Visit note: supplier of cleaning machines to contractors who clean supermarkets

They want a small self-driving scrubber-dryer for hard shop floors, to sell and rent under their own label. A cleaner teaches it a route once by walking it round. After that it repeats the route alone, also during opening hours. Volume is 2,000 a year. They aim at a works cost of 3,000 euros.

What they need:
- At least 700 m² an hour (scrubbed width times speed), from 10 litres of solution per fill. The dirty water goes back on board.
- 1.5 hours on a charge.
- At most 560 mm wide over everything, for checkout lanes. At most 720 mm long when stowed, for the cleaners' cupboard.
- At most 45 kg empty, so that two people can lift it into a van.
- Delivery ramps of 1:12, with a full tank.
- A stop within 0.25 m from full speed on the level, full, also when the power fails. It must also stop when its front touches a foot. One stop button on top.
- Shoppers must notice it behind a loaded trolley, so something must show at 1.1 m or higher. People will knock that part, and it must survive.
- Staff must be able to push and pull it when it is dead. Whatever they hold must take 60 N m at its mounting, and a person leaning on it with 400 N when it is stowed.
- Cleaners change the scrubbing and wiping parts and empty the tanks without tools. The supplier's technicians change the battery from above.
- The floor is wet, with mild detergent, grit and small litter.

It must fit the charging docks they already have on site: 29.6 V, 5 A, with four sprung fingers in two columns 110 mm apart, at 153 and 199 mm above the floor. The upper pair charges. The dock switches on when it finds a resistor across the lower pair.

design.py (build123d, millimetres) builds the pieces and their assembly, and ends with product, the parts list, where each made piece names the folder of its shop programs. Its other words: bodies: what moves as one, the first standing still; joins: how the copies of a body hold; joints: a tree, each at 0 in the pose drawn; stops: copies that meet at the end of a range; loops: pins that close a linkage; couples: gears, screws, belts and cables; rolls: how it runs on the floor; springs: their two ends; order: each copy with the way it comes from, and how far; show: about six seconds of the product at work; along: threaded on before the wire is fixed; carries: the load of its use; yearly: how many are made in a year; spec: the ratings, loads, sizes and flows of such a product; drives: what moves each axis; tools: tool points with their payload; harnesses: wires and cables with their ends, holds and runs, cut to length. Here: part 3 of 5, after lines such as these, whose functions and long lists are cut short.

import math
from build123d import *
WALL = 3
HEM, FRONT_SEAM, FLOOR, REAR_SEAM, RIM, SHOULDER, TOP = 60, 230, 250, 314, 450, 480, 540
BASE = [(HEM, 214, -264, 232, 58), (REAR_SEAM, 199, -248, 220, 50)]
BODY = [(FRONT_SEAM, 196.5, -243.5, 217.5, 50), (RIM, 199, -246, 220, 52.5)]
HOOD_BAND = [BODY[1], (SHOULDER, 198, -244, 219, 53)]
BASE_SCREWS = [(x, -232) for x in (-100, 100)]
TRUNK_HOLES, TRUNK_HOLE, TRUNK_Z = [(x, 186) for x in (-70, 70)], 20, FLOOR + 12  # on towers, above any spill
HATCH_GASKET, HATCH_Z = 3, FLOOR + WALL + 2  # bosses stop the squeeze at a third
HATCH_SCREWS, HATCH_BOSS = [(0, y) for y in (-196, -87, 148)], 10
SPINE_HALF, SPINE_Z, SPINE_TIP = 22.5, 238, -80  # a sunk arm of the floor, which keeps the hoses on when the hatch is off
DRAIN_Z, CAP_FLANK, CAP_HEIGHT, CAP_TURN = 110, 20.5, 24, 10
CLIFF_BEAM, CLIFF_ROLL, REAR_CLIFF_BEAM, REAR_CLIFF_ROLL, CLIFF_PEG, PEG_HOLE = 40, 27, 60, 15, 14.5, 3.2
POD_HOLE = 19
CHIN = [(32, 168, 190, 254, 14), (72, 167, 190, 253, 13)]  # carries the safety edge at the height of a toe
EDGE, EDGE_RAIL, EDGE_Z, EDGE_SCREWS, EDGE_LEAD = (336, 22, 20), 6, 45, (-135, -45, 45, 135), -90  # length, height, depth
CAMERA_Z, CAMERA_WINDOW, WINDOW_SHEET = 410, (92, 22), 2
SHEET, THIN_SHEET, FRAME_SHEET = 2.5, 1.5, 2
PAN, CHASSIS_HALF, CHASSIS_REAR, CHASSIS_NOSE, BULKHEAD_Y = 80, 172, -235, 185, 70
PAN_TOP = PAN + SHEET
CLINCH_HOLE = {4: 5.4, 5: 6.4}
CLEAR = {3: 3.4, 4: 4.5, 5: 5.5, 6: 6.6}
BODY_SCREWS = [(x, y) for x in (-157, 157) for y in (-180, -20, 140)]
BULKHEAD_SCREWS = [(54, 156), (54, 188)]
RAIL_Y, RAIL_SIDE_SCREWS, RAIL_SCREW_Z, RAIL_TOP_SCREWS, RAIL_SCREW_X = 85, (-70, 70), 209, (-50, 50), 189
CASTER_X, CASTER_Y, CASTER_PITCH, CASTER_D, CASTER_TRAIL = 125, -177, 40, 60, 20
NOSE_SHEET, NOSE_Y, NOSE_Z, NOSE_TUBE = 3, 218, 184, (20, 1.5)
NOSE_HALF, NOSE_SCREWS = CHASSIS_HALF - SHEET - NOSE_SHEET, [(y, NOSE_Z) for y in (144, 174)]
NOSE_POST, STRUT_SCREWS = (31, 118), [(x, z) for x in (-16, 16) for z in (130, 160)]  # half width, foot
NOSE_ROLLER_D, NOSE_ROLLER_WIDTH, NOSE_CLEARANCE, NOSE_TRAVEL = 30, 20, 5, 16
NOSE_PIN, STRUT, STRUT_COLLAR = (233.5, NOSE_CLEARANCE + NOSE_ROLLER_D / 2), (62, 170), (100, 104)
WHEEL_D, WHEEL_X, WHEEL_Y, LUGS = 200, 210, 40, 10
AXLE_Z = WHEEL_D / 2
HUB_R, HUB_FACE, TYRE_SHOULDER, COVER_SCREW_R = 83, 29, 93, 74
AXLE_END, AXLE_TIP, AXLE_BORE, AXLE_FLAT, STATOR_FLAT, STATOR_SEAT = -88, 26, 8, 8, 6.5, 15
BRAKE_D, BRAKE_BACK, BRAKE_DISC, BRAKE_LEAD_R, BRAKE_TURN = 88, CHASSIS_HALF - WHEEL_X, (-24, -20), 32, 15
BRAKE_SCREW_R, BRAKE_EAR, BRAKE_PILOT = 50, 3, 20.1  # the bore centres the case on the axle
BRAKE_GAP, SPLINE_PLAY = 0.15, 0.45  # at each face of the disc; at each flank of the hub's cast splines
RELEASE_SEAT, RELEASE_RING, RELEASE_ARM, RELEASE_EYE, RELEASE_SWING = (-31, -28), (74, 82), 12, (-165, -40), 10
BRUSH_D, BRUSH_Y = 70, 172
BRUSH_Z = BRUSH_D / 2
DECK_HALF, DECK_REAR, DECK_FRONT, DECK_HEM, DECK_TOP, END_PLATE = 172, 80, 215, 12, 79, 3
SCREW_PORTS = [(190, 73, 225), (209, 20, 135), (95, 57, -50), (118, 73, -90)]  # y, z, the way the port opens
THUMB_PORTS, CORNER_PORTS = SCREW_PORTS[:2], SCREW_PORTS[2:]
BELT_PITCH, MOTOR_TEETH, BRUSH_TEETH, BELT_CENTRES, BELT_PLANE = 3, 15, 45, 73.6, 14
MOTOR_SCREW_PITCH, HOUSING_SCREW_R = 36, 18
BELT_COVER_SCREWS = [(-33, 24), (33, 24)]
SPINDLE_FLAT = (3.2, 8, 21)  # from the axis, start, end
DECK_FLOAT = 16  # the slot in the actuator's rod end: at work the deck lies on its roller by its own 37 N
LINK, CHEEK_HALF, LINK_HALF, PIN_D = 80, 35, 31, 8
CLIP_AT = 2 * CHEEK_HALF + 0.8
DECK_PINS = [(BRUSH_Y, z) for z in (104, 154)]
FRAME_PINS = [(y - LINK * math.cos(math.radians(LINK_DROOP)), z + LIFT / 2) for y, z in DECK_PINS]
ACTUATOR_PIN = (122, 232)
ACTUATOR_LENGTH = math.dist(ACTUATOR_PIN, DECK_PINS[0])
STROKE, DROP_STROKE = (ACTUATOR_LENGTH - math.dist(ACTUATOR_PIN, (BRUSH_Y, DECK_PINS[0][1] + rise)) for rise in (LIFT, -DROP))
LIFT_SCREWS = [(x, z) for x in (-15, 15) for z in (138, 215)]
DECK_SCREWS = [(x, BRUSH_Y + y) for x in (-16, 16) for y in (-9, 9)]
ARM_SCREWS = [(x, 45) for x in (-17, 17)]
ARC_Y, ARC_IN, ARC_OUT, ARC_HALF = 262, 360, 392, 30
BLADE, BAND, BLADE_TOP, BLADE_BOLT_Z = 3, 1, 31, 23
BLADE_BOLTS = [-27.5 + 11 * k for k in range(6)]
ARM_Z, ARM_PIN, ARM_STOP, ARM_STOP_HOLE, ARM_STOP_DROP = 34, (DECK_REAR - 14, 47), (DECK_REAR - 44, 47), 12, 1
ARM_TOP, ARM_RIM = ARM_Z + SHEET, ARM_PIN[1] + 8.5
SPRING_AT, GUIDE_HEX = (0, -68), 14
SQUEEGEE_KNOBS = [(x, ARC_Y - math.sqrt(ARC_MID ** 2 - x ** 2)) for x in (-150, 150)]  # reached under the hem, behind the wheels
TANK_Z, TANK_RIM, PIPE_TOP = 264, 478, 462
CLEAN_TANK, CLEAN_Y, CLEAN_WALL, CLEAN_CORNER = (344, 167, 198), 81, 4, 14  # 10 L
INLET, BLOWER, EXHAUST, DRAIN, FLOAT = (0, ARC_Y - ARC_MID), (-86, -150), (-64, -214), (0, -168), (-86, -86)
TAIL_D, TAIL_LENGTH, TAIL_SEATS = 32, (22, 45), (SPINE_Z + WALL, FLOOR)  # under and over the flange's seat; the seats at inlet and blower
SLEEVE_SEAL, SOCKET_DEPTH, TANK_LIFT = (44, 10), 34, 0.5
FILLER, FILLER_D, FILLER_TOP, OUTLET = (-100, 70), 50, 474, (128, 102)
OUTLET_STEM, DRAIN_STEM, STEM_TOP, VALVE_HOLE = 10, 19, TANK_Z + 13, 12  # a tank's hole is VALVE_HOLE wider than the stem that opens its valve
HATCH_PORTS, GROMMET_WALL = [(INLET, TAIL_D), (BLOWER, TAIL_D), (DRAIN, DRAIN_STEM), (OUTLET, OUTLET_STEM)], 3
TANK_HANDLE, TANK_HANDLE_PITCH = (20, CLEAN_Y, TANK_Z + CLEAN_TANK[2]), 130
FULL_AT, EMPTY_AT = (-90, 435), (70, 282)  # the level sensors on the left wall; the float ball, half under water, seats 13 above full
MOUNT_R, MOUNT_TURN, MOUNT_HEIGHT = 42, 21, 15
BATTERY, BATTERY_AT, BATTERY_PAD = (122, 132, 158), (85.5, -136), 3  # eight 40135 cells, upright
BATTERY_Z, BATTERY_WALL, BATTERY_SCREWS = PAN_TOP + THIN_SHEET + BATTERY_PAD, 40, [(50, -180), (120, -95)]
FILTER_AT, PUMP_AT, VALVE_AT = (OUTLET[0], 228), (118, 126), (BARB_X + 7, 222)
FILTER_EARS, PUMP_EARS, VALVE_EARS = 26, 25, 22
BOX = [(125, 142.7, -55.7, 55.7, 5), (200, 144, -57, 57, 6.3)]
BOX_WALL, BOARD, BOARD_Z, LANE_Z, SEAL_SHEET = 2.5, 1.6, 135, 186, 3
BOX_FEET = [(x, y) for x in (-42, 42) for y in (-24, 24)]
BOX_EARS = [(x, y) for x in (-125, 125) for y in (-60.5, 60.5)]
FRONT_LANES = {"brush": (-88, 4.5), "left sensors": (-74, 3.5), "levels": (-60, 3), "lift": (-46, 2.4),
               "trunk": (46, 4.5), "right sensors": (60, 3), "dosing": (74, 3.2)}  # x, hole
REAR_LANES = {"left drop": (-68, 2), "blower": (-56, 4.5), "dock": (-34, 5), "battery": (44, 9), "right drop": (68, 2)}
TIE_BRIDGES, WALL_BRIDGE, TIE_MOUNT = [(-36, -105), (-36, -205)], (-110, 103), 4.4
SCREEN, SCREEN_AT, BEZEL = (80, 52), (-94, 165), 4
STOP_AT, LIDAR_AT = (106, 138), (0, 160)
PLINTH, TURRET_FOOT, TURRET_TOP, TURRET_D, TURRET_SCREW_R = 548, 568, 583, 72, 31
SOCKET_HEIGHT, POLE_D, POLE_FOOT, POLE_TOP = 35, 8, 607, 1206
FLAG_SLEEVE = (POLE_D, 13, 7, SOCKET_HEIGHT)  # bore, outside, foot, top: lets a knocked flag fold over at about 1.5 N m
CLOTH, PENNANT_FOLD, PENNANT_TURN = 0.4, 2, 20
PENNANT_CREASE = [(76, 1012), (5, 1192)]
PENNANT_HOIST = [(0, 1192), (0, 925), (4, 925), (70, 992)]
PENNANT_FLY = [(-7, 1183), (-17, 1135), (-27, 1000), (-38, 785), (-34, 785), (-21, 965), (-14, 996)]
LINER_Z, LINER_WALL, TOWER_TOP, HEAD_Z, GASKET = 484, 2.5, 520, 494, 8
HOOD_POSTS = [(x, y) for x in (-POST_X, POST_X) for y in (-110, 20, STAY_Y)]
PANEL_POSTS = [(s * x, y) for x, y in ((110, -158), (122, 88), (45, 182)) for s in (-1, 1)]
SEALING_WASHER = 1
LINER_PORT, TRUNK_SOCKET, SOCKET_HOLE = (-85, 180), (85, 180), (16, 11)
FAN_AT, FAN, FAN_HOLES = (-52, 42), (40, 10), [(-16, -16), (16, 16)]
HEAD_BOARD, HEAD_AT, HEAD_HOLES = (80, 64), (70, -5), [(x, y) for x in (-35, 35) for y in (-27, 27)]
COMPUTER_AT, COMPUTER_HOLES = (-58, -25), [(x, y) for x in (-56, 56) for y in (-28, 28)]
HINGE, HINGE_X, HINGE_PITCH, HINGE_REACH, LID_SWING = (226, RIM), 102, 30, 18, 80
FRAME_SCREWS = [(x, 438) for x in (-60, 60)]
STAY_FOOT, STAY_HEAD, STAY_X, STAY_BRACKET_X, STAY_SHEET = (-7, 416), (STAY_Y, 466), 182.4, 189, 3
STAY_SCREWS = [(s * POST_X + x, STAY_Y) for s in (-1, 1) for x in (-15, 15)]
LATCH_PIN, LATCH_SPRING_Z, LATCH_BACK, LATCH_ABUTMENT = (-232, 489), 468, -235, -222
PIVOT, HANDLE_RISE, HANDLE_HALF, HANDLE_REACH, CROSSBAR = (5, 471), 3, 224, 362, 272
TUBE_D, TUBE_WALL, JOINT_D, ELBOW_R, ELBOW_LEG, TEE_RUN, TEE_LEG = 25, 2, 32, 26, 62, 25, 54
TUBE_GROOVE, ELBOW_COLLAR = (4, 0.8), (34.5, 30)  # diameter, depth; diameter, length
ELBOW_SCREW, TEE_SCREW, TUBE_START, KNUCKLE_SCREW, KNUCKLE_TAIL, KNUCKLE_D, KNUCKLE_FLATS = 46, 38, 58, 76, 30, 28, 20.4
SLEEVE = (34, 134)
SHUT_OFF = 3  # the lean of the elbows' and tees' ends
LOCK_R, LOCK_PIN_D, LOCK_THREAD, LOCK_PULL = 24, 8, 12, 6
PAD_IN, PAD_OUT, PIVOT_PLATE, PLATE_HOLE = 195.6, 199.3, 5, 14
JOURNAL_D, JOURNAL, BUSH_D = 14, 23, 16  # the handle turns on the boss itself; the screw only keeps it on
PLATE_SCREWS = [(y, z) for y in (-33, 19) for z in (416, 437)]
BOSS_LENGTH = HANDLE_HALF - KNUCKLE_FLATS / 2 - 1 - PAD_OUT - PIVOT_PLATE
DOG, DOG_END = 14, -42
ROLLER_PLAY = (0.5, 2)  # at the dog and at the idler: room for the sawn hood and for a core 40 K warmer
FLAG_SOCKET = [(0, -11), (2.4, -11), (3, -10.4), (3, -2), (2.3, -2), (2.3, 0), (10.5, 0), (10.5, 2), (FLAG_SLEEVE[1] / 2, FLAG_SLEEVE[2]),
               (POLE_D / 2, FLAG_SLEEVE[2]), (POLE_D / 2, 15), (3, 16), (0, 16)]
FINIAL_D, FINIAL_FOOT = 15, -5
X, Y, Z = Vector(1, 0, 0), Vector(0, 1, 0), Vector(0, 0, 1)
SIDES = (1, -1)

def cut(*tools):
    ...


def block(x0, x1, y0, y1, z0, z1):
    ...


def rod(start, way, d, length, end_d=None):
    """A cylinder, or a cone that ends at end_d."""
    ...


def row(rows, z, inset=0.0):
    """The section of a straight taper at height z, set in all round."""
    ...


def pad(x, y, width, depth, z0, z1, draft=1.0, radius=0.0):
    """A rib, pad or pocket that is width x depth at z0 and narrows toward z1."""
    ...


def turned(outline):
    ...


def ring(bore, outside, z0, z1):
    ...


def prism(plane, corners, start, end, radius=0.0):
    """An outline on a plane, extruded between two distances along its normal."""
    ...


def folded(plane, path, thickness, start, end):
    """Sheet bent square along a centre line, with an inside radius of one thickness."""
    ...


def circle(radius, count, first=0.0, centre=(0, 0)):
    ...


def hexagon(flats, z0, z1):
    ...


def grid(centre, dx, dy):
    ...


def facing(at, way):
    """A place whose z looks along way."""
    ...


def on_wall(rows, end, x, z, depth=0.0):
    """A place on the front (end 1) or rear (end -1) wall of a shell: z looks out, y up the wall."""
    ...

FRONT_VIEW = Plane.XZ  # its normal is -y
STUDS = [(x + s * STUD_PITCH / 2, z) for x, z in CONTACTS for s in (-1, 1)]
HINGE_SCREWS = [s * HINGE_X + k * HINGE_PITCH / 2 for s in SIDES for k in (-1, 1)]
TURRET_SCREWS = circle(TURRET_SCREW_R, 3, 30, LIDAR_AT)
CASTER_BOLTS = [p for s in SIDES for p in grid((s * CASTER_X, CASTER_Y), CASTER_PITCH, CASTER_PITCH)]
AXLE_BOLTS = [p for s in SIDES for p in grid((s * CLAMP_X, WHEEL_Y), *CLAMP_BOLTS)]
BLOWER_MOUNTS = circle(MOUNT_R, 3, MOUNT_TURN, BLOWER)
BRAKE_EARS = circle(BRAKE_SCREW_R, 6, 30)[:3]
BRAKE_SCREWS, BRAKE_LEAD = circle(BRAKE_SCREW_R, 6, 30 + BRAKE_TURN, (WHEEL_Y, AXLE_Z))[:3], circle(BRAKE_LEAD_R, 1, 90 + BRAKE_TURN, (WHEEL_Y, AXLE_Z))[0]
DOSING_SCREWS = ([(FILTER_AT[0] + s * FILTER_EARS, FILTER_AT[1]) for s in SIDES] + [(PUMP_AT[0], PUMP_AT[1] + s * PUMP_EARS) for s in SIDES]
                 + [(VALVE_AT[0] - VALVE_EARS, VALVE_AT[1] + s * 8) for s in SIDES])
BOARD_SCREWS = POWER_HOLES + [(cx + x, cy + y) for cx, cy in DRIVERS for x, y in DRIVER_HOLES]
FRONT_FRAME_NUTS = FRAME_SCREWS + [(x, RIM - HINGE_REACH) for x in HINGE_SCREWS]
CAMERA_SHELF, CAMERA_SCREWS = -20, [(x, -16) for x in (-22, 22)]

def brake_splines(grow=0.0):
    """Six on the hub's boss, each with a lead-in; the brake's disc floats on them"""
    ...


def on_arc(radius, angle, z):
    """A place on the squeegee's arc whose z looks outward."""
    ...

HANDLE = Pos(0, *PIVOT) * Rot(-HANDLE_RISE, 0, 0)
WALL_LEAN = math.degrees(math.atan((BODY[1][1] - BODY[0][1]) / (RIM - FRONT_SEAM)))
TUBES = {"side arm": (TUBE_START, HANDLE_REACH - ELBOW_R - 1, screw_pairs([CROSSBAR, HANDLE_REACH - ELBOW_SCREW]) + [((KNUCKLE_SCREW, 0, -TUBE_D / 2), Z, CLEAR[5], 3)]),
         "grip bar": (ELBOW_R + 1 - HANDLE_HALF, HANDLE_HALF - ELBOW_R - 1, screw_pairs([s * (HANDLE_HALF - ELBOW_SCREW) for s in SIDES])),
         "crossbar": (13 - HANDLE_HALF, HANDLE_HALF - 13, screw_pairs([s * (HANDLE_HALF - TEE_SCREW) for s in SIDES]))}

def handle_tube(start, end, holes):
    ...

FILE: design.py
def make_side_arm():
    return handle_tube(*TUBES["side arm"])


def make_grip_bar():
    return handle_tube(*TUBES["grip bar"])


def make_crossbar():
    return handle_tube(*TUBES["crossbar"])


def make_grip_sleeve():
    return ring(TUBE_D, SLEEVE[0], -SLEEVE[1] / 2, SLEEVE[1] / 2)


ELBOW_SCREWS, TEE_SCREWS, JOINT_SEAT, JOINT_GAP = [(ELBOW_SCREW, 0), (0, ELBOW_SCREW)], [(0, 0), (TEE_SCREW, 0)], JOINT_D / 2 - 0.8, 0.2


def joint_ends(reach):
    """A joint's open ends lean, so that the mould's halves shut there at an angle."""
    return pad(0, 0, 2 * reach[0] - 0.1, 2 * reach[1] - 0.1, JOINT_GAP, JOINT_D, SHUT_OFF)


def clamp_half(outside, inside, screws, reach):
    """Half of a tube joint; the two halves stand a little apart, so that they grip."""
    with BuildPart() as part:
        add(outside)
        cut(*inside)
        add(joint_ends(reach), mode=Mode.INTERSECT)
        for x, y in screws:
            cut(rod((x, y, JOINT_SEAT), Z, 7.4, 3, 8), rod((x, y, 0), Z, 3.8, 20))
    return part.part


def elbow(d):
    with BuildPart() as part:
        with BuildLine() as path:
            FilletPolyline((ELBOW_LEG, 0), (0, 0), (0, ELBOW_LEG), radius=ELBOW_R)
        with BuildSketch(Plane((ELBOW_LEG, 0, 0), x_dir=-Z, z_dir=X)):
            Circle(d / 2)
        sweep(path=path.line)
    return [part.part]


def tee(run_d, branch_d):
    return [rod((0, -TEE_RUN, 0), Y, run_d, 2 * TEE_RUN), rod((0, 0, 0), X, branch_d, TEE_LEG)]


def make_elbow_half():
    collars = [rod(way * ELBOW_LEG, -way, *ELBOW_COLLAR) for way in (X, Y)]
    return clamp_half(elbow(JOINT_D) + collars, elbow(TUBE_D), ELBOW_SCREWS, (ELBOW_LEG, ELBOW_LEG))


def make_tee_half():
    return clamp_half(tee(JOINT_D + 0.6, JOINT_D), tee(TUBE_D + 0.04, TUBE_D), TEE_SCREWS, (TEE_LEG, TEE_RUN))


def make_flag_socket():
    return turned(FLAG_SOCKET)


def make_flag_sleeve():
    return ring(*FLAG_SLEEVE)


def make_finial():
    with BuildPart() as part:
        Sphere(FINIAL_D / 2)
        split(bisect_by=Plane.XY.offset(FINIAL_FOOT))
        cut(rod((0, 0, 0), -Z, POLE_D + 0.1, 6))
    return part.part


def make_pennant():
    """It hangs limp in one fold; its hoist is bonded a quarter of the way round the pole."""
    near = Plane.XZ.offset(-POLE_D / 2)
    (x0, z0), (x1, z1) = PENNANT_CREASE
    y = POLE_D / 2 + CLOTH + PENNANT_FOLD
    crease = Plane((x0, y, z0), x_dir=-Y, z_dir=(x1 - x0, 0, z1 - z0))
    with BuildPart() as part:
        add(prism(near, PENNANT_CREASE + PENNANT_HOIST, 0, -CLOTH))
        add(prism(near, PENNANT_CREASE + PENNANT_FLY, -CLOTH - 2 * PENNANT_FOLD, -2 * CLOTH - 2 * PENNANT_FOLD))
        with BuildSketch(crease):
            Circle(PENNANT_FOLD + CLOTH)
            Circle(PENNANT_FOLD, mode=Mode.SUBTRACT)
            Rectangle(10, 5, align=(Align.CENTER, Align.MIN), mode=Mode.INTERSECT)
        extrude(amount=math.dist(*PENNANT_CREASE))
        with BuildSketch(Plane.XY.offset(PENNANT_HOIST[1][1])):
            Circle(POLE_D / 2 + CLOTH)
            Circle(POLE_D / 2, mode=Mode.SUBTRACT)
            Rectangle(6, 6, align=(Align.MAX, Align.MIN), mode=Mode.INTERSECT)
        extrude(amount=PENNANT_HOIST[0][1] - PENNANT_HOIST[1][1])
    return part.part


# ======== Bought parts

def standard(name):
    """A screw, nut, washer or clip, from its name."""
    kind, size = name.split()
    d, length = (*map(float, size.lstrip("M").split("x")), 0)[:2]
    with BuildPart() as part:
        if kind in ("ISO7380", "ISO4762", "TAPPING"):
            r = {"ISO7380": {3: 2.85, 4: 3.8, 5: 4.75, 8: 7}, "ISO4762": {4: 3.5, 6: 5}, "TAPPING": {2.9: 2.75, 3.5: 3.3, 4.2: 4}}[kind][d]
            height, edge, crown = {"ISO7380": (0.55 * d, 0.2, 0.42), "ISO4762": (d, 0.9, 0.9), "TAPPING": (0.83 * d, 0.58, 0.66)}[kind]
            tip = (0.1 * d, 0.8 * d) if kind == "TAPPING" else (0.38 * d, 0.12 * d)
            add(turned([(0, -length), (tip[0], -length), (d / 2, tip[1] - length), (d / 2, 0), (r, 0), (r, edge * height), (crown * r, height), (0, height)]))
            cut(prism(Plane.XY, circle(0.33 * d, 6), 0.4 * height, height))
        elif kind in ("ISO4032", "ISO10511"):
            flats, height, collar = {4: (7, 3.2, 5), 5: (8, 4.7, 6.2), 6: (10, 5.2, 7)}[d]
            add(prism(Plane.XY, circle(flats / math.sqrt(3), 6), 0, height))
            if kind == "ISO10511":
                add(rod((0, 0, height), Z, 0.94 * flats, collar - height, 0.8 * flats))
            cut(rod((0, 0, 0), Z, d, collar))
        elif kind == "CLINCH":
            across, height = {4: (7.9, 2), 5: (8.7, 2)}[d]
            add([ring(d, across, 0, height), ring(d, CLINCH_HOLE[d], -0.9, 0)])
        elif kind in ("ISO7089", "ISO7093"):
            bore, outside, thickness = {4: (4.3, 9, 0.8), 5: (5.3, 10, 1), 8: (8.4, 24, 2)}[d]
            add(ring(bore, outside, 0, thickness))
        elif kind == "DIN6799":
            add(ring(d, 2 * d, 0, 0.9))
            cut(block(0, d, -0.44 * d, 0.44 * d, 0, 1))
        elif kind == "KNURLED":
            add(turned([(0, -length), (d / 2, -length), (d / 2, 0), (d, 0), (d, 6), (2 * d, 6), (2 * d, 9.5), (0, 9.5)]))
        elif kind == "INSERT":
            add(ring(d, d + 1, -length, 0))
        else:
            add(rod((0, 0, 0), -Z, d, length))
    return part.part


def unit(solids, hollows=()):
    with BuildPart() as part:
        add(list(solids))
        if hollows:
            cut(*hollows)
    return part.part


def lip_seal(bore, outside, width):
    """Its hollow side looks toward +z."""
    return unit([ring(bore, outside, 0, width)], [ring(bore - 1, outside - 3, width - 1, width), ring(bore + 3, outside - 3, 2, width)])


def circlip(bore, outside, thickness):
    return unit([ring(bore, outside, 0, thickness)], [block(-2, 2, 0, outside, 0, thickness)])


def grommet(bore, hole, wall):
    return unit([ring(bore, hole + 3, -2, wall + 2)], [ring(hole, hole + 4, 0, wall)])


def stem_grommet(stem):
    return grommet(stem - 0.8, stem + 2 * GROMMET_WALL, SHEET)


def flanged_bush(bore, outside, flange, length):
    return unit([ring(bore, flange, 0, 1), ring(bore, outside, -length, 0)])

def make_stator():
    """24 wound teeth on a carrier whose D bore takes the axle; the lead leaves down the axle"""
    turns = [15 * k for k in range(24)]
    with BuildPart() as part:
        add([rod((0, 0, STATOR_SEAT), Z, 24, 13), ring(22, 60, 18.5, 22.5), ring(54, 76, -4, 19)])
        add([block(36, 56, -2.5, 2.5, -4, 18).rotate(Axis.Z, a) for a in turns])
        add([block(39, 54, -4.6, 4.6, -8, 22).rotate(Axis.Z, a) for a in turns])
        add([block(55, 57.2, -6.2, 6.2, -4, 18).rotate(Axis.Z, a) for a in turns])
        add(block(-9, 9, 27.5, 36, -9, -3))  # Hall sensors and the encoder's read head
        cut(rod((0, 0, STATOR_SEAT), Z, 14.96, AXLE_TIP - STATOR_SEAT) - block(-9, 9, STATOR_FLAT, 9, 0, 30))
    return part.part


def make_magnet_ring():
    return unit([ring(116.2, 125.9, -5, 19)], [block(55, 61, -0.6, 0.6, -5, 19).rotate(Axis.Z, 360 * k / 28) for k in range(28)])


def make_brake():
    """Springs clamp its disc whenever the coil is dead. The hand release leaves it by a slot on either side"""
    r, bore, (inner, outer) = BRAKE_D / 2, BRAKE_PILOT / 2, BRAKE_DISC
    seat = (RELEASE_SEAT[0] - 0.1, RELEASE_SEAT[1] + 0.1)
    case = [(bore, BRAKE_BACK), (r, BRAKE_BACK), (r, outer + 2), (28, outer + 2), (28, outer + BRAKE_GAP), (r - 3, outer + BRAKE_GAP), (r - 3, inner - BRAKE_GAP),
            (28, inner - BRAKE_GAP), (28, inner - 2), (bore + 1, inner - 2), (bore, inner - 3)]
    ears = [pad(BRAKE_SCREW_R - 3, 0, 16, 10, BRAKE_BACK, BRAKE_BACK + BRAKE_EAR, 0, 4).rotate(Axis.Z, math.degrees(math.atan2(y, x))) for x, y in BRAKE_EARS]
    slots = [block(-s * RELEASE_RING[0] / 2, -s * 50, -RELEASE_ARM / 2, RELEASE_ARM / 2, *seat).rotate(Axis.Z, s * (turn - BRAKE_TURN))
             for s in SIDES for turn in (0, RELEASE_SWING)]
    return unit([turned(case), *ears, rod((0, BRAKE_LEAD_R, BRAKE_BACK), -Z, 8, 4)],
                [ring(RELEASE_RING[0] - 0.2, RELEASE_RING[1] + 0.4, *seat), *slots, *[rod((x, y, BRAKE_BACK), Z, CLEAR[4], BRAKE_EAR) for x, y in BRAKE_EARS]])


def make_brake_release():
    """Its eye hangs under the hem behind the wheel. Pulled down into a detent, its ramps lift the brake's springs"""
    (x, y), half = RELEASE_EYE, RELEASE_ARM / 2
    arm = [(0, half), (x - half, half), (x - half, y), (x + half, y), (x + half, -half), (0, -half)]
    return unit([ring(*RELEASE_RING, *RELEASE_SEAT), prism(Plane.XY, arm, *RELEASE_SEAT, 5), Pos(x, y) * ring(20, 28, *RELEASE_SEAT)],
                [rod((0, 0, 0), -Z, RELEASE_RING[0], 40), rod((x, y, 0), -Z, 20, 40)])


def make_brake_disc():
    return unit([ring(44.2, BRAKE_D - 8, *BRAKE_DISC)], brake_splines(SPLINE_PLAY))


def make_caster_plate():
    return unit([pad(0, 0, 54, 54, PAN - 2.5, PAN, 0, 6), rod((0, 0, 72), Z, 36, 6), rod((0, 0, 65), Z, 8, 8), rod((0, 0, 64), Z, 14, 2)],
                [rod((x, y, PAN), -Z, CLEAR[5], 3) for x, y in grid((0, 0), CASTER_PITCH, CASTER_PITCH)])


def make_caster_fork():
    axle = CASTER_D / 2
    leg = [(11, 70), (-12, 70), (-CASTER_TRAIL - 9, axle - 7), (-CASTER_TRAIL + 6, axle - 7)]
    return unit([ring(8.1, 38, 66.05, 71.95), rod((-15, -CASTER_TRAIL, axle), X, 6, 30), *[prism(Plane.YZ, leg, s * 12, s * 14.5, 3) for s in SIDES]])


def make_caster_wheel():
    r = CASTER_D / 2
    half = [(3.05, 11.8), (7, 11.8), (9, 7), (20, 7), (22, 11), (r - 3, 11), (r, 7)]
    return turned(half + [(a, -b) for a, b in half[::-1]])


def make_nose_strut():
    """The housing of the sprung roller, with its plate. The spring lies inside it"""
    y, (foot, top), (low, high) = NOSE_PIN[0], STRUT, STRUT_COLLAR
    plate = FRONT_VIEW * pad(0, top - 25, 46, 50, -NOSE_Y, -NOSE_Y - 3, 0, 4)
    return unit([plate, pad(0, y, 18, 18, foot, top, 0, 2), block(-6, 6, NOSE_Y + 1, y, top - 48, top - 2)],
                [pad(0, y, 12.2, 12.2, foot, low, 0), pad(0, y, 14.2, 14.2, low, high + NOSE_TRAVEL, 0), *[rod((x, NOSE_Y, z), Y, CLEAR[5], 3) for x, z in STRUT_SCREWS]])


def make_nose_fork():
    (y, z), half = NOSE_PIN, NOSE_ROLLER_WIDTH / 2 + 1.3
    crown = z + NOSE_ROLLER_D / 2 + 4
    return unit([folded(FRONT_VIEW, [(-half, z - 6), (-half, crown), (half, crown), (half, z - 6)], 2, -y - 8, -y + 8), rod((-half, y, z), X, 6, 2 * half),
                 pad(0, y, 12, 12, crown, STRUT_COLLAR[0], 0), pad(0, y, 14, 14, *STRUT_COLLAR, 0)])


def make_nose_roller():
    with BuildPart() as part:
        Cylinder(NOSE_ROLLER_D / 2, NOSE_ROLLER_WIDTH)
        fillet(part.edges().filter_by(GeomType.CIRCLE), 3)
        Hole(3.05)
    return part.part


def make_edge_rail():
    return unit([pad(0, 0, *EDGE[:2], 0, EDGE_RAIL, 0), rod((-EDGE_LEAD, 0, 0), -Z, 6, 10)], [rod((x, 0, 0), Z, 4, EDGE_RAIL) for x in EDGE_SCREWS])


def make_safety_edge():
    """A hollow rubber nose; a touch anywhere on it parts the chain of contacts inside"""
    length, height, depth = EDGE
    with BuildPart() as part:
        for inset, mode in ((0, Mode.ADD), (2.5, Mode.SUBTRACT)):
            with BuildSketch(Plane.YZ) as section:
                with Locations((0, (EDGE_RAIL + depth) / 2)):
                    Rectangle(height - 2 * inset, depth - EDGE_RAIL - 2 * inset)
                fillet(section.vertices().group_by(Axis.Y)[-1], 9 - inset)
            extrude(amount=length / 2 - inset, both=True, mode=mode)
    return part.part


def make_battery():
    """It is lifted by a bar across a recess in its top"""
    top = BATTERY[2]
    case = unit([pad(0, 0, *BATTERY[:2], 0, top, 0, 6)], [pad(0, 0, 50, 90, top, top - 16, 0, 6)])
    return unit([case, block(-6, 6, -46, 46, top - 4, top)])


def make_blower():
    """Its outlet points down, for the hose that takes the wet air out under the pan"""
    outlet = Vector(EXHAUST) - Vector(BLOWER)
    horn = Plane(Z * 87, x_dir=outlet, z_dir=Z)
    case = [(0, 0), (50, 0), (50, 7), (36, 7), (36, 70), (52, 70), (52, 104), (48, 108), (16, 108), (16, 126), (0, 126)]
    return unit([turned(case), horn * pad(outlet.length - 10, 0, 50, 30, -16, 16, 0, 14), rod(outlet + Z * 50, Z, 25, 22)],
                [*[rod((x, y, 0), Z, 4, 7) for x, y in circle(MOUNT_R, 3, MOUNT_TURN)], rod(Z * 74, Z, 98, 26), rod(Z * 90, Z, 26, 36),
                 horn * pad(outlet.length - 10, 0, 44, 24, -12, 12, 0, 11), rod(outlet + Z * 50, Z, 22, 30)])


HOSE_ENDS = (ARM_TOP + 3.5, SPINE_Z - 1)


def make_suction_hose():
    """A wire-wound stretch hose, tight on a spigot at each end; it shortens as the deck lifts"""
    foot, top = HOSE_ENDS
    ribs = [(16.5 + 3 * (k % 2), foot + 22.5 + 4 * k) for k in range(39)]
    return turned([(15.4, foot + 20), (15.4, foot), (19, foot), (19, foot + 20), *ribs, (19, top - 20), (19, top), (15.4, top), (15.4, top - 20),
                   *[(r - 1.6, z) for r, z in ribs[::-1]]])


def make_hose_tail():
    """Its origin is under its flange. The hose goes on below and the tank above"""
    r, (down, up) = TAIL_D / 2, TAIL_LENGTH
    return turned([(13.5, -down), (r - 1, -down), (r, 2 - down), (r, 0), (r + 3, 0), (r + 3, 2), (r, 2), (r, up - 2), (r - 1.2, up), (13.5, up)])


def make_sleeve_seal():
    """A funnel leads the hose tail into its lip"""
    r, depth, tail = SLEEVE_SEAL[0] / 2 + 0.2, SLEEVE_SEAL[1], TAIL_D / 2
    return turned([(tail + 3, 0), (r, 0), (r, depth), (tail + 1, depth), (tail - 0.8, 8), (tail - 0.8, 5)])


DRAIN_SEAT = on_wall(BASE, -1, 0, DRAIN_Z)


def make_drain_hose():
    way = Plane(DRAIN_SEAT).z_dir
    top, end = Vector(*DRAIN, SPINE_Z - 3), DRAIN_SEAT.position - way * 14
    with BuildPart() as part:
        with BuildLine() as path:
            FilletPolyline(top, end + way * ((DRAIN[1] - end.Y) / way.Y), end, radius=35)
        with BuildSketch(Plane(top)):
            Circle(12.5)
            Circle(8.9, mode=Mode.SUBTRACT)
        sweep(path=path.line)
    return part.part


def make_drain_spout():
    return turned([(7.5, -33), (9, -33), (9.5, -30), (9.5, -13), (12, -13), (12, 0), (17, 0), (17, 2), (12, 2), (12, 14), (7.5, 14)])


def stem_notches(top):
    """They let the water into a stem whose tip holds a valve open."""
    return [Pos(top) * Rot(0, 0, turn) * block(-12, 12, -2, 2, -5, 1) for turn in (0, 90)]


def make_drain_probe():
    """Its origin is under the spine"""
    r, top = DRAIN_STEM / 2, STEM_TOP - SPINE_Z
    return unit([turned([(7.5, -22), (9, -22), (r, -19), (r, -2), (17, -2), (17, 0), (12, 0), (12, 12), (r, 12), (r, top - 1), (r - 1, top), (7.5, top)])],
                stem_notches(Z * top))


def tank_grommet(stem, wall):
    r = (stem + VALVE_HOLE) / 2
    return turned([(r - 3.2, -2), (r + 2.5, -2), (r + 2.5, 0), (r + 0.3, 0), (r + 0.3, wall), (r + 1, wall), (r - 1, wall + 2), (r - 3.2, wall + 2)])


def tank_valve(stem):
    """A sprung poppet behind a funnel. It is drawn open, lifted by its stem"""
    r, lift = stem / 2, STEM_TOP - TANK_Z
    return unit([turned([(r + 2, -3.5), (r + 5, -3.5), (r + 5, -2), (r + 3, -2), (r + 3, lift + 10), (r + 1, lift + 12), (0, lift + 12), (0, lift), (r + 0.05, lift), (r + 0.05, 0)])],
                [block(-20, 20, -0.6 * r, 0.6 * r, 6.5, lift).rotate(Axis.Z, turn) for turn in (0, 90)])


def make_tank_handle():
    """A strap on two expanding well nuts"""
    half = TANK_HANDLE_PITCH / 2
    side = [(half + 11, 1.5), (half - 10, 1.5), (half - 22, 11)]
    return unit([folded(FRONT_VIEW, side + [(-x, z) for x, z in side[::-1]], 3, -12, 12),
                 *[Pos(s * half, 0) * turned([(0, -12), (4.5, -12), (6, -CLEAN_WALL), (5.1, -CLEAN_WALL), (5.1, 4), (3, 5.5), (0, 5.5)]) for s in SIDES]])


def make_filter():
    reach, top = OUTLET[1] - BULKHEAD_Y, STEM_TOP - FILTER_AT[1]
    return unit([block(-33, 33, 0, 2, -7, 7), block(-12, 12, 1, reach, -7, 7), rod((0, reach, -12), Z, 36, 22), rod((0, reach, -12), -Z, 32, 44, 28),
                 rod((0, reach, 0), Z, OUTLET_STEM, top), rod((0, reach, 0), Y, 10, 26), block(-25, -16, reach - 12, reach + 12, -11, -6)],
                [rod((s * FILTER_EARS, 0, 0), Y, CLEAR[4], 2) for s in SIDES] + [rod((0, reach, -2), Z, 6, top + 2), rod((0, reach, 0), Y, 4, 26)]
                + stem_notches(Vector(0, reach, top)))


PUMP_PORTS, VALVE_PORTS, PORT_REACH = (33, 19), (7, -7), 48


def make_pump():
    return unit([block(-9, 9, 0, 2, -31, 31), block(-9, 9, 1, 22, -17, 17), rod((-38, 22, 0), X, 30, 50), block(12, 40, 4, 40, -18, 18),
                 *[rod((x, 39, 0), Y, 10, PORT_REACH - 39) for x in PUMP_PORTS]], [rod((0, 0, s * PUMP_EARS), Y, CLEAR[4], 2) for s in SIDES])


def make_valve():
    return unit([block(-28, 14, 0, 2, -14, 14), block(-13, 13, 1, 26, -12, 12), block(-14, 14, 26, 40, -9, 9), *[rod((x, 39, 0), Y, 10, PORT_REACH - 39) for x in VALVE_PORTS]],
                [rod((-VALVE_EARS, 0, s * 8), Y, CLEAR[4], 2) for s in SIDES])


def make_roller():
    """z runs from the drive plate toward the idler cap"""
    start, end = 7, 2 * DECK_HALF - 3
    with BuildPart() as part:
        with BuildSketch(Plane.XY.offset(start)):
            with PolarLocations(28, 16):
                Rectangle(18, 4)
            Circle(BRUSH_D / 2, mode=Mode.INTERSECT)
            Circle(21)
        extrude(amount=end - start)
        cut(rod((0, 0, 0), Z, 33, 23.5), prism(Plane.XY, circle((DOG + 0.2) / math.sqrt(3), 6), 20, ROLLER_PLAY[0] - DOG_END))
        cut(rod((0, 0, end), -Z, 33, 7 + ROLLER_PLAY[1]), rod((0, 0, end), -Z, 16, 24 + ROLLER_PLAY[1]))
    return part.part


def pulley_r(teeth):
    return teeth * BELT_PITCH / (2 * math.pi) - 0.38


def pulley(teeth, bore, flat, hub=()):
    """HTD 3M, with a D bore"""
    r = pulley_r(teeth)
    return unit([rod((0, 0, BELT_PLANE - 5), Z, 2 * r, 10), *[rod((0, 0, BELT_PLANE + s * 5), Z * s, 2 * r + 4, 0.8) for s in SIDES], *hub],
                [rod((0, 0, 0), Z, bore, 22) - block(-5, 5, flat, 5, BELT_PLANE - 5, 22), *[rod((x, y, BELT_PLANE - 5), Z, 1.8, 10) for x, y in circle(r - 0.3, teeth)]])


def make_brush_pulley():
    hub = pulley(BRUSH_TEETH, 8.02, SPINDLE_FLAT[0] + 0.02, [rod((0, 0, 0), Z, 12, 9)])
    return unit([hub], [rod((0, 0, BELT_PLANE), Y, 4, 25)])


def make_belt():
    big, small = pulley_r(BRUSH_TEETH), pulley_r(MOTOR_TEETH)
    lean = math.degrees(math.asin((big - small) / BELT_CENTRES))
    with BuildPart() as part:
        for grow, mode in ((1.2, Mode.ADD), (0, Mode.SUBTRACT)):
            with BuildSketch(Plane.XY.offset(BELT_PLANE)):
                with BuildLine():
                    low, high = CenterArc((0, 0), big + grow, lean, -180 - 2 * lean), CenterArc((0, BELT_CENTRES), small + grow, lean, 180 - 2 * lean)
                    Line(low @ 0, high @ 0)
                    Line(low @ 1, high @ 1)
                make_face()
            extrude(amount=4.5, both=True, mode=mode)
    return part.part


def make_brush_motor():
    return unit([turned([(3.05, 2.5), (9, 2.5), (9, 0), (25, 0), (26, -1), (26, -102), (23, -105), (0, -105), (0, -20.1), (3.05, -20.1)])],
                [rod((s * MOTOR_SCREW_PITCH / 2, 0, 0), -Z, 4, 8) for s in SIDES])


def make_actuator():
    """z runs from its upper pin toward the deck"""
    return unit([rod((-13, 0, 0), X, 16, 26), block(-13, 13, -8, 8, 0, 12), pad(0, -14, 32, 54, 10, 30, 0, 12), rod((0, 0, 29), Z, 20, 62), rod((0, -26, 29), Z, 28, 33)],
                [rod((-13, 0, 0), X, PIN_D + 0.05, 26), rod((0, 0, 34), Z, 12.1, 70)])


def make_actuator_rod():
    """z runs from the deck's pin up; the deck hangs at the foot of the slot"""
    shoulder = DECK_FLOAT + 7
    with BuildPart() as part:
        with BuildSketch(Plane.YZ), Locations((0, DECK_FLOAT / 2)):
            SlotCenterToCenter(DECK_FLOAT, 16, rotation=90)
            Rectangle(16, DECK_FLOAT / 2 + 9, align=(Align.CENTER, Align.MIN))
            SlotCenterToCenter(DECK_FLOAT, 10.1, rotation=90, mode=Mode.SUBTRACT)
        extrude(amount=5, both=True)
        add(rod((0, 0, shoulder), Z, 12, ACTUATOR_LENGTH - STROKE - 34 - shoulder))
    return part.part


def make_rod_slider():
    return unit([ring(PIN_D + 0.05, 13, -9, 9)], [ring(10, 14, -5.1, 5.1)])


STAY_LENGTH = math.dist(STAY_FOOT, STAY_HEAD)
STAY_STROKE = (Vector(0, *HINGE) + (Vector(0, *STAY_HEAD) - Vector(0, *HINGE)).rotate(Axis.X, -LID_SWING) - Vector(0, *STAY_FOOT)).length - STAY_LENGTH


def stay_eye():
    return rod((-4.5, 0, 0), X, 14, 9)


def make_stay_tube():
    return unit([stay_eye(), rod((0, 0, 5), Z, 7, 5), rod((0, 0, 9), Z, 12, STAY_STROKE + 17)],
                [rod((-10, 0, 0), X, 8, 20), rod((0, 0, 13), Z, 9.1, STAY_STROKE + 7), rod((0, 0, 20), Z, 4.1, 150)])


def make_stay_rod():
    return unit([stay_eye(), rod((0, 0, 5), Z, 4, STAY_LENGTH - 24), rod((0, 0, STAY_LENGTH - 20), Z, 9, 4)], [rod((-10, 0, 0), X, 8, 20)])


def hinge_leaf(rows, way, knuckles, pin=()):
    """One leaf of a lid hinge, lying on the wall above (way 1) or below the seam"""
    wall = on_wall(rows, 1, 0, RIM + way * HINGE_REACH)
    solids = [wall * pad(0, -way, 48, 22, 0, 3, 0, 4), *pin]
    for x0, x1 in knuckles:
        solids += [rod((x0, *HINGE), X, 10, x1 - x0), wall * block(x0, x1, -way * 10, -way * (HINGE_REACH - 1), 0.2, 3)]
    holes = [wall * rod((s * HINGE_PITCH / 2, 0, 0), Z, CLEAR[5], 3) for s in SIDES]
    return unit(solids, holes + ([] if pin else [rod((-24, *HINGE), X, 5.1, 48)]))


def make_camera():
    return unit([pad(0, 0, 90, 25, -4, -28, 0, 10), block(-30, 30, CAMERA_SHELF, 0, -9, -23)],
                [rod((x, CAMERA_SHELF, z), Y, 4, 8) for x, z in CAMERA_SCREWS] + [rod((x, 0, -4), -Z, 11, 1) for x in (-32, -12, 16, 32)])


def make_lidar():
    seat = PLINTH - WALL
    return unit([turned([(0, seat - 24), (26, seat - 24), (26, seat - 3), (35, seat - 3), (35, seat), (26, seat), (26, seat + 8), (25, seat + 8), (24.5, seat + 22), (0, seat + 22)])],
                [rod((x, y, seat), -Z, CLEAR[3], 3) for x, y in circle(TURRET_SCREW_R, 3, 30)])


def make_touchscreen():
    return unit([pad(0, 0, *SCREEN, 0, 2, 0, 3), pad(0, 0, SCREEN[0] - 10, SCREEN[1] - 10, 0, -11, 0, 2)], [pad(0, 0, SCREEN[0] - 6, SCREEN[1] - 4, 2, 1.8, 0)])


def make_stop_button():
    button = turned([(0, -12), (11, -12), (11, 0), (14, 0), (14, 4), (9, 4), (9, 8), (17, 8), (18, 9), (18, 13), (15, 16), (8, 17.5), (0, 18)])
    return unit([button, block(-9.5, 9.5, -5, 5, -30, -11)])


def make_computer():
    return unit([pad(0, 0, 122, 68, 0, 1.5, 0, 4), pad(0, 0, 100, 76, 0, 28, 0, 3)],
                [rod((x, y, 0), Z, 3.2, 2) for x, y in COMPUTER_HOLES] + [block(x - 2, x + 2, -40, 40, 21, 28) for x in range(-42, 43, 7)])


def make_fan():
    size, depth = FAN
    frame = unit([pad(0, 0, size, size, 0, depth, 0, 3)], [ring(20, size - 2, 0, depth), *[rod((x, y, 0), Z, CLEAR[3], depth) for x, y in FAN_HOLES]])
    return unit([frame, *[block(9, size / 2 - 0.5, -0.6, 0.6, 1, depth - 1).rotate(Axis.Z, 360 * k / 7) for k in range(7)]])


def make_trunk_socket():
    """It snaps into the liner from above and looks down"""
    width, depth = (size - 0.2 for size in SOCKET_HOLE)
    barbs = [prism(FRONT_VIEW, [(s * (width / 2 - 0.9), LINER_WALL), (s * width / 2, LINER_WALL), (s * width / 2, -0.05), (s * (width / 2 + 0.5), -0.05),
                                (s * (width / 2 - 0.3), -5), (s * (width / 2 - 0.9), -5)], -3, 3) for s in SIDES]
    return unit([pad(0, 0, width + 4, depth + 3, LINER_WALL, LINER_WALL + 1.5, 0), pad(0, 0, width - 3, depth, -7, 10, 0), *barbs])


def make_main_switch():
    return unit([block(-10.5, 10.5, -7.5, 7.5, 0, 2), block(-9.5, 9.5, -6.35, 6.35, -11, 0), block(-3.9, 3.9, -2.4, 2.4, -17.1, -11),
                 prism(FRONT_VIEW, [(-8.3, 2), (8.3, 2), (8.3, 5), (-8.3, 3)], -5, 5)], [block(-3.1, 3.1, -3, 3, -18, -11)])


POD_DEPTH = 13


def make_sensor_pod():
    """A bezel in front of the wall and a ring of barbed fingers behind it"""
    r = POD_HOLE / 2 - 0.05
    fingers = [(r - 2, 0), (r - 0.9, 0), (r - 0.9, -9), (r - 0.3, -9), (r + 0.4, -WALL - 0.05), (r, -WALL - 0.05), (r, 0)]
    return unit([turned([(0, -POD_DEPTH), (r - 2, -POD_DEPTH), *fingers, (12, 0), (11, 1.5), (8, 1.5), (8, 1), (0, 1)])],
                [block(r - 1.5, r + 1, -1, 1, -10, 0).rotate(Axis.Z, 60 * k) for k in range(6)])


def make_cliff_sensor(beam=CLIFF_BEAM):
    """Its eye lies in the slanted underside of its head"""
    eye = Plane((0, -8, 5), x_dir=X, z_dir=Z.rotate(Axis.X, beam))
    return unit([turned([(0, -POD_DEPTH), (9, -POD_DEPTH), (9, 0), (12, 0), (12, 7), (10, 9), (0, 9)]), pad(0, CLIFF_PEG - 2, 6, 10, 0, 3, 0, 2),
                 rod((0, CLIFF_PEG, 0), -Z, PEG_HOLE - 0.2, 2.4)], [eye * block(-15, 15, -5.5, 10, 0, 10), eye * rod((0, 0, 0), -Z, 6, 0.6)])


def make_handle_lock():
    """The body of an index plunger; its origin is on the knuckle's outer cheek."""
    nose = PAD_OUT + PIVOT_PLATE + 1 - HANDLE_HALF - KNUCKLE_FLATS / 2
    return unit([hexagon(14, 0, 4), rod((0, 0, 0), -Z, LOCK_THREAD, -nose)], [rod((0, 0, 4), -Z, 5.05, 10), rod((0, 0, nose), Z, LOCK_PIN_D + 0.05, -nose - 4)])


def make_lock_pin():
    """With its knob. The spring that pushes it home lies inside the body."""
    tip, r = PAD_OUT + 0.5 - HANDLE_HALF - KNUCKLE_FLATS / 2, LOCK_PIN_D / 2
    return turned([(0, tip), (r - 0.5, tip), (r, tip + 0.5), (r, -4 - LOCK_PULL), (2.5, -4 - LOCK_PULL), (2.5, 4), (6.5, 4), (6, 11), (10.5, 14), (10.5, 17), (8, 19), (0, 19)])


# ======== Places

WHEELS = [Plane((s * WHEEL_X, WHEEL_Y, AXLE_Z), x_dir=Y * s, z_dir=X * s).location for s in SIDES]
BRAKES = [wheel * Rot(0, 0, s * BRAKE_TURN) for wheel, s in zip(WHEELS, SIDES)]
DRIVE = Plane((-DECK_HALF, BRUSH_Y, BRUSH_Z), x_dir=-Y, z_dir=-X).location
IDLE = Plane((DECK_HALF, BRUSH_Y, BRUSH_Z), x_dir=Y, z_dir=X).location
OVER = Rot(0, 180, 0)
SQUEEGEE = Pos(0, ARC_Y)
CAMERA = on_wall(BODY, 1, 0, CAMERA_Z, WALL)
LIFT_PINS = FRAME_PINS + DECK_PINS + [ACTUATOR_PIN, ARM_PIN, ARM_STOP]
PIVOTS = [facing((s * (PAD_OUT + PIVOT_PLATE + BOSS_LENGTH), *PIVOT), X * s) for s in SIDES]
ELBOWS = [HANDLE * Plane((s * HANDLE_HALF, -HANDLE_REACH, 0), x_dir=Y if s == up else X * -s, z_dir=Z * up).location for s in SIDES for up in SIDES]
TEES = [HANDLE * Plane((s * HANDLE_HALF, -CROSSBAR, 0), x_dir=X * -s, z_dir=Z * up).location for s in SIDES for up in SIDES]
BLOWER_Z = PAN_TOP + MOUNT_HEIGHT
FRONT_SEAL, REAR_SEAL = on_wall(BOX, 1, 0, LANE_Z, BOX_WALL) * OVER, on_wall(BOX, -1, 0, LANE_Z, BOX_WALL + SEAL_SHEET)
TIE_MOUNTS = {"left foot": on_wall(BODY, 1, TRUNK_HOLES[0][0], 317, WALL) * OVER, "right foot": on_wall(BODY, 1, TRUNK_HOLES[1][0], 317, WALL) * OVER,
              **{name: Plane((-row(BODY, 345, WALL)[1], y, 345), x_dir=Y, z_dir=X).location * Rot(-WALL_LEAN, 0, 90) for name, y in (("left wall", 140), ("left rear", -20))},
              **{name: Pos(x, y, LINER_Z + LINER_WALL) for name, x, y in (("left port", LINER_PORT[0], 135), ("right port", TRUNK_SOCKET[0], 120),
                                                                          ("lidar", 48, 70), ("screen", -18, 62))}}
WIRED_STUDS = (2, 3, 6, 7)
STUD_SEATS = [on_wall(BASE, -1, x, z) * OVER for x, z in STUDS]
LEVEL_SENSORS = [Plane((-row(BODY, z, WALL)[1], y, z), x_dir=Y, z_dir=X).location * Rot(-WALL_LEAN, 0, 0) for y, z in (FULL_AT, EMPTY_AT)]
LOCK = HANDLE * facing((HANDLE_HALF + KNUCKLE_FLATS / 2, -LOCK_R, 0), X)


def upright(places, z, way=Z):
    return [facing((x, y, z), way) for x, y in places]


def lengthwise(places, y, way):
    return [facing((x, y, z), way) for x, z in places]


def sideways(places, half, outward=1):
    return [facing((s * half, y, z), X * s * outward) for s in SIDES for y, z in places]


RAIL_SIDE = [(RAIL_Y + y, RAIL_SCREW_Z) for y in RAIL_SIDE_SCREWS]
RAIL_TOP = [(s * RAIL_SCREW_X, RAIL_Y + y) for s in SIDES for y in RAIL_TOP_SCREWS]

# Stainless fasteners: name, standard, places. Machine screws without a lock nut carry a locking patch, except the blade screws, which are turned by hand.
FASTENERS = {
    "Caster nut": ("CLINCH M5", upright(CASTER_BOLTS, PAN_TOP)),
    "Caster screw": ("ISO7380 M5x8", upright(CASTER_BOLTS, PAN - 2.5, -Z)),
    "Axle screw": ("ISO4762 M6x35", upright(AXLE_BOLTS, PAN, -Z)),
    "Body nut": ("CLINCH M5", upright(BODY_SCREWS, FLOOR - SHEET, -Z)),
    "Body screw": ("ISO7380 M5x16", upright(BODY_SCREWS, HATCH_Z + SHEET + SEALING_WASHER)),
    "Hatch insert": ("INSERT M5x8", upright(HATCH_SCREWS, HATCH_Z)),
    "Hatch screw": ("ISO7380 M5x10", upright(HATCH_SCREWS, HATCH_Z + SHEET + SEALING_WASHER)),
    "Box nut": ("CLINCH M4", upright(BOX_FEET, PAN, -Z)),
    "Box screw": ("ISO7380 M4x8", upright(BOX_FEET, PAN_TOP + BOX_WALL)),
    "Rail nut": ("CLINCH M4", sideways(RAIL_SIDE, CHASSIS_HALF + SHEET)),
    "Rail screw": ("ISO7380 M4x8", sideways(RAIL_SIDE, CHASSIS_HALF - SHEET, -1)),
    "Shell nut": ("CLINCH M4", upright(RAIL_TOP, FRONT_SEAM - WALL - SHEET, -Z)),
    "Shell screw": ("ISO7380 M4x8", upright(RAIL_TOP, FRONT_SEAM)),
    "Seam screw": ("TAPPING 4.2x13", upright(BASE_SCREWS, REAR_SEAM + WALL)),
    "Bulkhead nut": ("CLINCH M5", sideways(BULKHEAD_SCREWS, CHASSIS_HALF - 2 * SHEET, -1)),
    "Bulkhead screw": ("ISO7380 M5x8", sideways(BULKHEAD_SCREWS, CHASSIS_HALF)),
    "Nose nut": ("CLINCH M5", sideways(NOSE_SCREWS, CHASSIS_HALF - SHEET - NOSE_SHEET, -1)),
    "Nose screw": ("ISO7380 M5x10", sideways(NOSE_SCREWS, CHASSIS_HALF)),
    "Strut nut": ("CLINCH M5", lengthwise(STRUT_SCREWS, NOSE_Y - SHEET, -Y)),
    "Strut screw": ("ISO7380 M5x10", lengthwise(STRUT_SCREWS, NOSE_Y + 3, Y)),
    "Edge screw": ("ISO7380 M4x8", [on_wall(CHIN, 1, x, EDGE_Z, WALL) * OVER for x in EDGE_SCREWS]),
    "Brake nut": ("CLINCH M4", sideways(BRAKE_SCREWS, CHASSIS_HALF - SHEET, -1)),
    "Brake screw": ("ISO7380 M4x10", sideways(BRAKE_SCREWS, CHASSIS_HALF + BRAKE_EAR)),
    "Lift nut": ("CLINCH M5", lengthwise(LIFT_SCREWS, BULKHEAD_Y - SHEET, -Y)),
    "Lift screw": ("ISO7380 M5x8", lengthwise(LIFT_SCREWS, BULKHEAD_Y + SHEET, Y)),
    "Dosing nut": ("CLINCH M4", lengthwise(DOSING_SCREWS, BULKHEAD_Y - SHEET, -Y)),
    "Dosing screw": ("ISO7380 M4x8", lengthwise(DOSING_SCREWS, BULKHEAD_Y + 2, Y)),
    "Mount screw": ("ISO7380 M4x8", upright(BLOWER_MOUNTS, PAN, -Z)),
    "Battery tray nut": ("CLINCH M4", upright(BATTERY_SCREWS, PAN_TOP + THIN_SHEET)),
    "Battery tray screw": ("ISO7380 M4x6", upright(BATTERY_SCREWS, PAN, -Z)),
    "Board screw": ("TAPPING 2.9x9.5", upright(BOARD_SCREWS, BOARD_Z + BOARD)),
    "Box cover screw": ("TAPPING 3.5x9.5", upright(BOX_EARS, BOX[1][0] + THIN_SHEET)),
    "Wheel screw": ("ISO7380 M4x10", [w * Pos(x, y, HUB_FACE + 3) for w in WHEELS for x, y in circle(COVER_SCREW_R, 5, 90)]),
    "Deck nut": ("CLINCH M5", upright(DECK_SCREWS, DECK_TOP - WALL, -Z)),
    "Deck screw": ("ISO7380 M5x8", upright(DECK_SCREWS, DECK_TOP + SHEET)),
    "Arm nut": ("CLINCH M5", lengthwise(ARM_SCREWS, DECK_REAR + WALL, Y)),
    "Arm screw": ("ISO7380 M5x8", lengthwise(ARM_SCREWS, DECK_REAR - SHEET, -Y)),
    "End screw": ("TAPPING 4.2x16", [facing((-DECK_HALF - END_PLATE, y, z), -X) for y, z, _ in SCREW_PORTS]),
    "Corner screw": ("TAPPING 4.2x16", [facing((DECK_HALF + END_PLATE, y, z), X) for y, z, _ in CORNER_PORTS]),
    "Housing screw": ("ISO7380 M3x8", [DRIVE * Pos(x, y, END_PLATE) for x, y in circle(HOUSING_SCREW_R, 3, 90)]),
    "Motor screw": ("ISO7380 M4x10", [DRIVE * Pos(s * MOTOR_SCREW_PITCH / 2, BELT_CENTRES, END_PLATE) for s in SIDES]),
    "Pulley screw": ("ISO4026 M4x8", [DRIVE * facing((0, SPINDLE_FLAT[0] + 8, BELT_PLANE), Y)]),
    "Belt cover nut": ("CLINCH M4", [DRIVE * p for p in upright(BELT_COVER_SCREWS, 0, -Z)]),
    "Belt cover screw": ("ISO7380 M4x8", [DRIVE * p for p in upright(BELT_COVER_SCREWS, END_PLATE + 2.5)]),
    "Pin clip": ("DIN6799 7", [facing((CHEEK_HALF - CLIP_AT - 0.05, y, z), -X) for y, z in LIFT_PINS]),

    "Knob insert": ("INSERT M5x8", upright(SQUEEGEE_KNOBS, ARM_Z)),
    "Guide nut": ("CLINCH M5", upright([SPRING_AT], ARM_Z, -Z)),
    "Blade nut": ("CLINCH M4", [SQUEEGEE * on_arc(ARC_OUT + BLADE + BAND, a, BLADE_BOLT_Z) for a in BLADE_BOLTS]),
    "Blade screw": ("KNURLED M4x45", [SQUEEGEE * on_arc(ARC_IN - BLADE - BAND, a, BLADE_BOLT_Z) * OVER for a in BLADE_BOLTS]),
    "Contact washer": ("ISO7089 M4", [seat * Pos(0, 0, WALL) for seat in STUD_SEATS]),
    "Contact nut": ("ISO4032 M4", [seat * Pos(0, 0, WALL + 0.8) for seat in STUD_SEATS]),
    "Terminal nut": ("ISO10511 M4", [STUD_SEATS[k - 1] * Pos(0, 0, WALL + 4.8) for k in WIRED_STUDS]),
    "Front frame nut": ("CLINCH M5", [CAMERA * facing((-x, z - CAMERA_Z, -FRAME_SHEET), -Z) for x, z in FRONT_FRAME_NUTS]),
    "Front frame screw": ("ISO7380 M5x8", [on_wall(BODY, 1, x, z) for x, z in FRAME_SCREWS]),
    "Camera screw": ("ISO7380 M4x8", [CAMERA * p for p in lengthwise(CAMERA_SCREWS, CAMERA_SHELF - FRAME_SHEET, -Y)]),
    "Lower hinge screw": ("ISO7380 M5x12", [on_wall(BODY, 1, x, RIM - HINGE_REACH, -3) for x in HINGE_SCREWS]),
    "Upper hinge screw": ("ISO7380 M5x16", [on_wall(HOOD_BAND, 1, x, RIM + HINGE_REACH, -3) for x in HINGE_SCREWS]),
    "Hinge washer": ("ISO7089 M5", [on_wall(HOOD_BAND, 1, x, RIM + HINGE_REACH, WALL) * OVER for x in HINGE_SCREWS]),
    "Hinge nut": ("ISO10511 M5", [on_wall(HOOD_BAND, 1, x, RIM + HINGE_REACH, WALL + 1) * OVER for x in HINGE_SCREWS]),
    "Liner screw": ("TAPPING 4.2x13", upright(HOOD_POSTS, TOWER_TOP - LINER_WALL - SEALING_WASHER, -Z)),
    "Panel screw": ("TAPPING 3.5x13", upright(PANEL_POSTS, TOWER_TOP - LINER_WALL - SEALING_WASHER, -Z)),
    "Turret screw": ("TAPPING 2.9x38", upright(TURRET_SCREWS, PLINTH - WALL - 3, -Z)),
    "Head screw": ("TAPPING 2.9x9.5", [Pos(HEAD_AT) * p for p in upright(HEAD_HOLES, HEAD_Z + BOARD)]),
    "Computer screw": ("TAPPING 2.9x9.5", [Pos(COMPUTER_AT) * p for p in upright(COMPUTER_HOLES, HEAD_Z + 1.5)]),
    "Fan screw": ("TAPPING 2.9x16", [Pos(FAN_AT) * p for p in upright(FAN_HOLES, HEAD_Z + FAN[1])]),
    "Socket nut": ("ISO10511 M6", upright([LIDAR_AT], TURRET_TOP - 2.5, -Z)),
    "Stay bracket screw": ("ISO7380 M4x12", upright(STAY_SCREWS, LINER_Z + LINER_WALL)),
    "Stay bracket nut": ("ISO10511 M4", upright(STAY_SCREWS, LINER_Z - STAY_SHEET, -Z)),
    "Stay nut": ("CLINCH M5", sideways([STAY_HEAD], STAY_BRACKET_X + STAY_SHEET)),
    "Plate screw": ("ISO7380 M5x14", sideways(PLATE_SCREWS, PAD_OUT + PIVOT_PLATE)),
    "Pivot washer": ("ISO7093 M8", [p * Pos(0, 0, JOURNAL) for p in PIVOTS]),
    "Pivot screw": ("ISO7380 M8x16", [p * Pos(0, 0, JOURNAL + 2) for p in PIVOTS]),
    "Knuckle screw": ("ISO7380 M5x16", [HANDLE * facing((s * HANDLE_HALF, -KNUCKLE_SCREW, -TUBE_D / 2), -Z) for s in SIDES]),
    "Upper joint screw": ("TAPPING 3.5x9.5", [p * Pos(x, y, JOINT_SEAT) for halves, screws in ((ELBOWS, ELBOW_SCREWS), (TEES, TEE_SCREWS)) for p in halves[::2] for x, y in screws]),
    "Lower joint screw": ("TAPPING 3.5x9.5", [p * Pos(x, y, JOINT_SEAT) for halves, screws in ((ELBOWS, ELBOW_SCREWS), (TEES, TEE_SCREWS)) for p in halves[1::2] for x, y in screws]),
}
BLACK_FASTENERS = ("Wheel screw", "Pivot washer", "Pivot screw", "Knuckle screw", "Upper joint screw", "Lower joint screw")
# With the arm's weight it puts 20 N on the blades; from deck down to deck up its coils bear 220 to 560 MPa
SQUEEGEE_SPRING = dict(wire=1.4, outer=20, active_coils=9, free_length=72, fitted_length=PAN - ARM_TOP)
LATCH_SPRING = dict(wire=0.6, outer=6, active_coils=7, free_length=19, fitted_length=LATCH_ABUTMENT - LATCH_BACK + 0.2)


def coil(wire, outer, fitted_length, **_):
    return ring(outer - 2 * wire, outer, 0, fitted_length)


def make_squeegee_spring():
    return coil(**SQUEEGEE_SPRING)


def make_latch_spring():
    return coil(**LATCH_SPRING)


def at(places, piece):
    return [place * piece for place in places]


def fitted(name):
    return at(FASTENERS[name][1], standard(FASTENERS[name][0]))


# ======== Wiring
# Rails: VBAT, 25.6 V from the battery, 30 A fuse. VMOT, 20 A: VBAT behind relays K1 and K2 in series. K1 closes first and charges VMOT
#   through 47 ohms; the controller reads VMOT and so proves each relay open.
#   +24F (3 A fuse) goes up the trunk to the main switch and comes back as +24SW, 1.7 A. From it the power board makes 12 V (gate
#   drivers), 5 V (sensors) and 3.3 V, and the head board 12 V 1.3 A (computer, light) and 5 V 0.6 A (lidar, screen).
#   STOP_A, 0.3 A, 1.1 A peak: +24SW behind the stop button's first contact. It feeds K1 and both brakes.
#   SAFE, 0.15 A: +24SW behind its second contact (STOP_B) and the safety edge. It feeds K2 and the wheel drivers' logic and gates.
#   No motor hangs on either, so a coasting blower or brush can keep neither a brake lifted nor a bridge alive.
#   DOCK, 29.6 V 5 A from the upper contacts, reaches VBAT through a fuse and a diode, so a flat pack charges and the bare contacts
#   are dead. The dock switches on when it finds the resistor between the lower contacts.
# Wheel motors, 4 A, 10 A peak, with Hall sensors and encoder: their wheel drivers, "Right wheel" and "Left wheel", fed by the two "link"s.
# Brakes, 0.5 A to lift and 3 W to hold: a low-side switch on each wheel driver, "... brake". The controller tries them before each run.
# Blower, 5.4 A, and brush motor, 5.2 A: low-side switches with shunts, "Blower" and "Brush". Lift, 0.4 A: a DRV8871, "Lift".
# Pump and valve: low-side switches, "Dosing". Ultrasonic, cliff and level sensors and safety edge: the motion controller, "... sensors", "... drop" and "Levels".
# Stop button, main switch, light, fan, lidar and screen: the head board, each by the harness of its name. Camera: the computer, by USB.

def spot(at, way, word="along", **more):
    return {"at": tuple(Vector(at)), word: tuple(way), **more}


def end(copy, at, out, by="lead", **more):
    return spot(at, out, "out", on=copy, by=by, **more)


def back_of(copy, place, depth):
    """A lead that leaves a unit along its own z."""
    return end(copy, (place * Pos(0, 0, depth)).position, Plane(place).z_dir * math.copysign(1, depth))


def socket(ref, board="Power board-1", **more):
    return {"board": board, "ref": ref, **more}


def lane(name):
    seal, place, lanes = ("Front seal-1", FRONT_SEAL, FRONT_LANES) if name in FRONT_LANES else ("Rear seal-1", REAR_SEAL, REAR_LANES)
    return spot((place * Pos(lanes[name][0], 0, SEAL_SHEET / 2)).position, Y, by=seal)


def tie(name, d, **more):
    place = TIE_MOUNTS[name]
    return spot((place * Pos(0, 0, TIE_MOUNT + d / 2)).position, Plane(place).y_dir, tie=f"Tie mount-{list(TIE_MOUNTS).index(name) + 1}", **more)


def floor_grommet(k):
    return spot((*TRUNK_HOLES[k - 1], TRUNK_Z + WALL / 2), Z, by=f"Floor grommet-{k}")
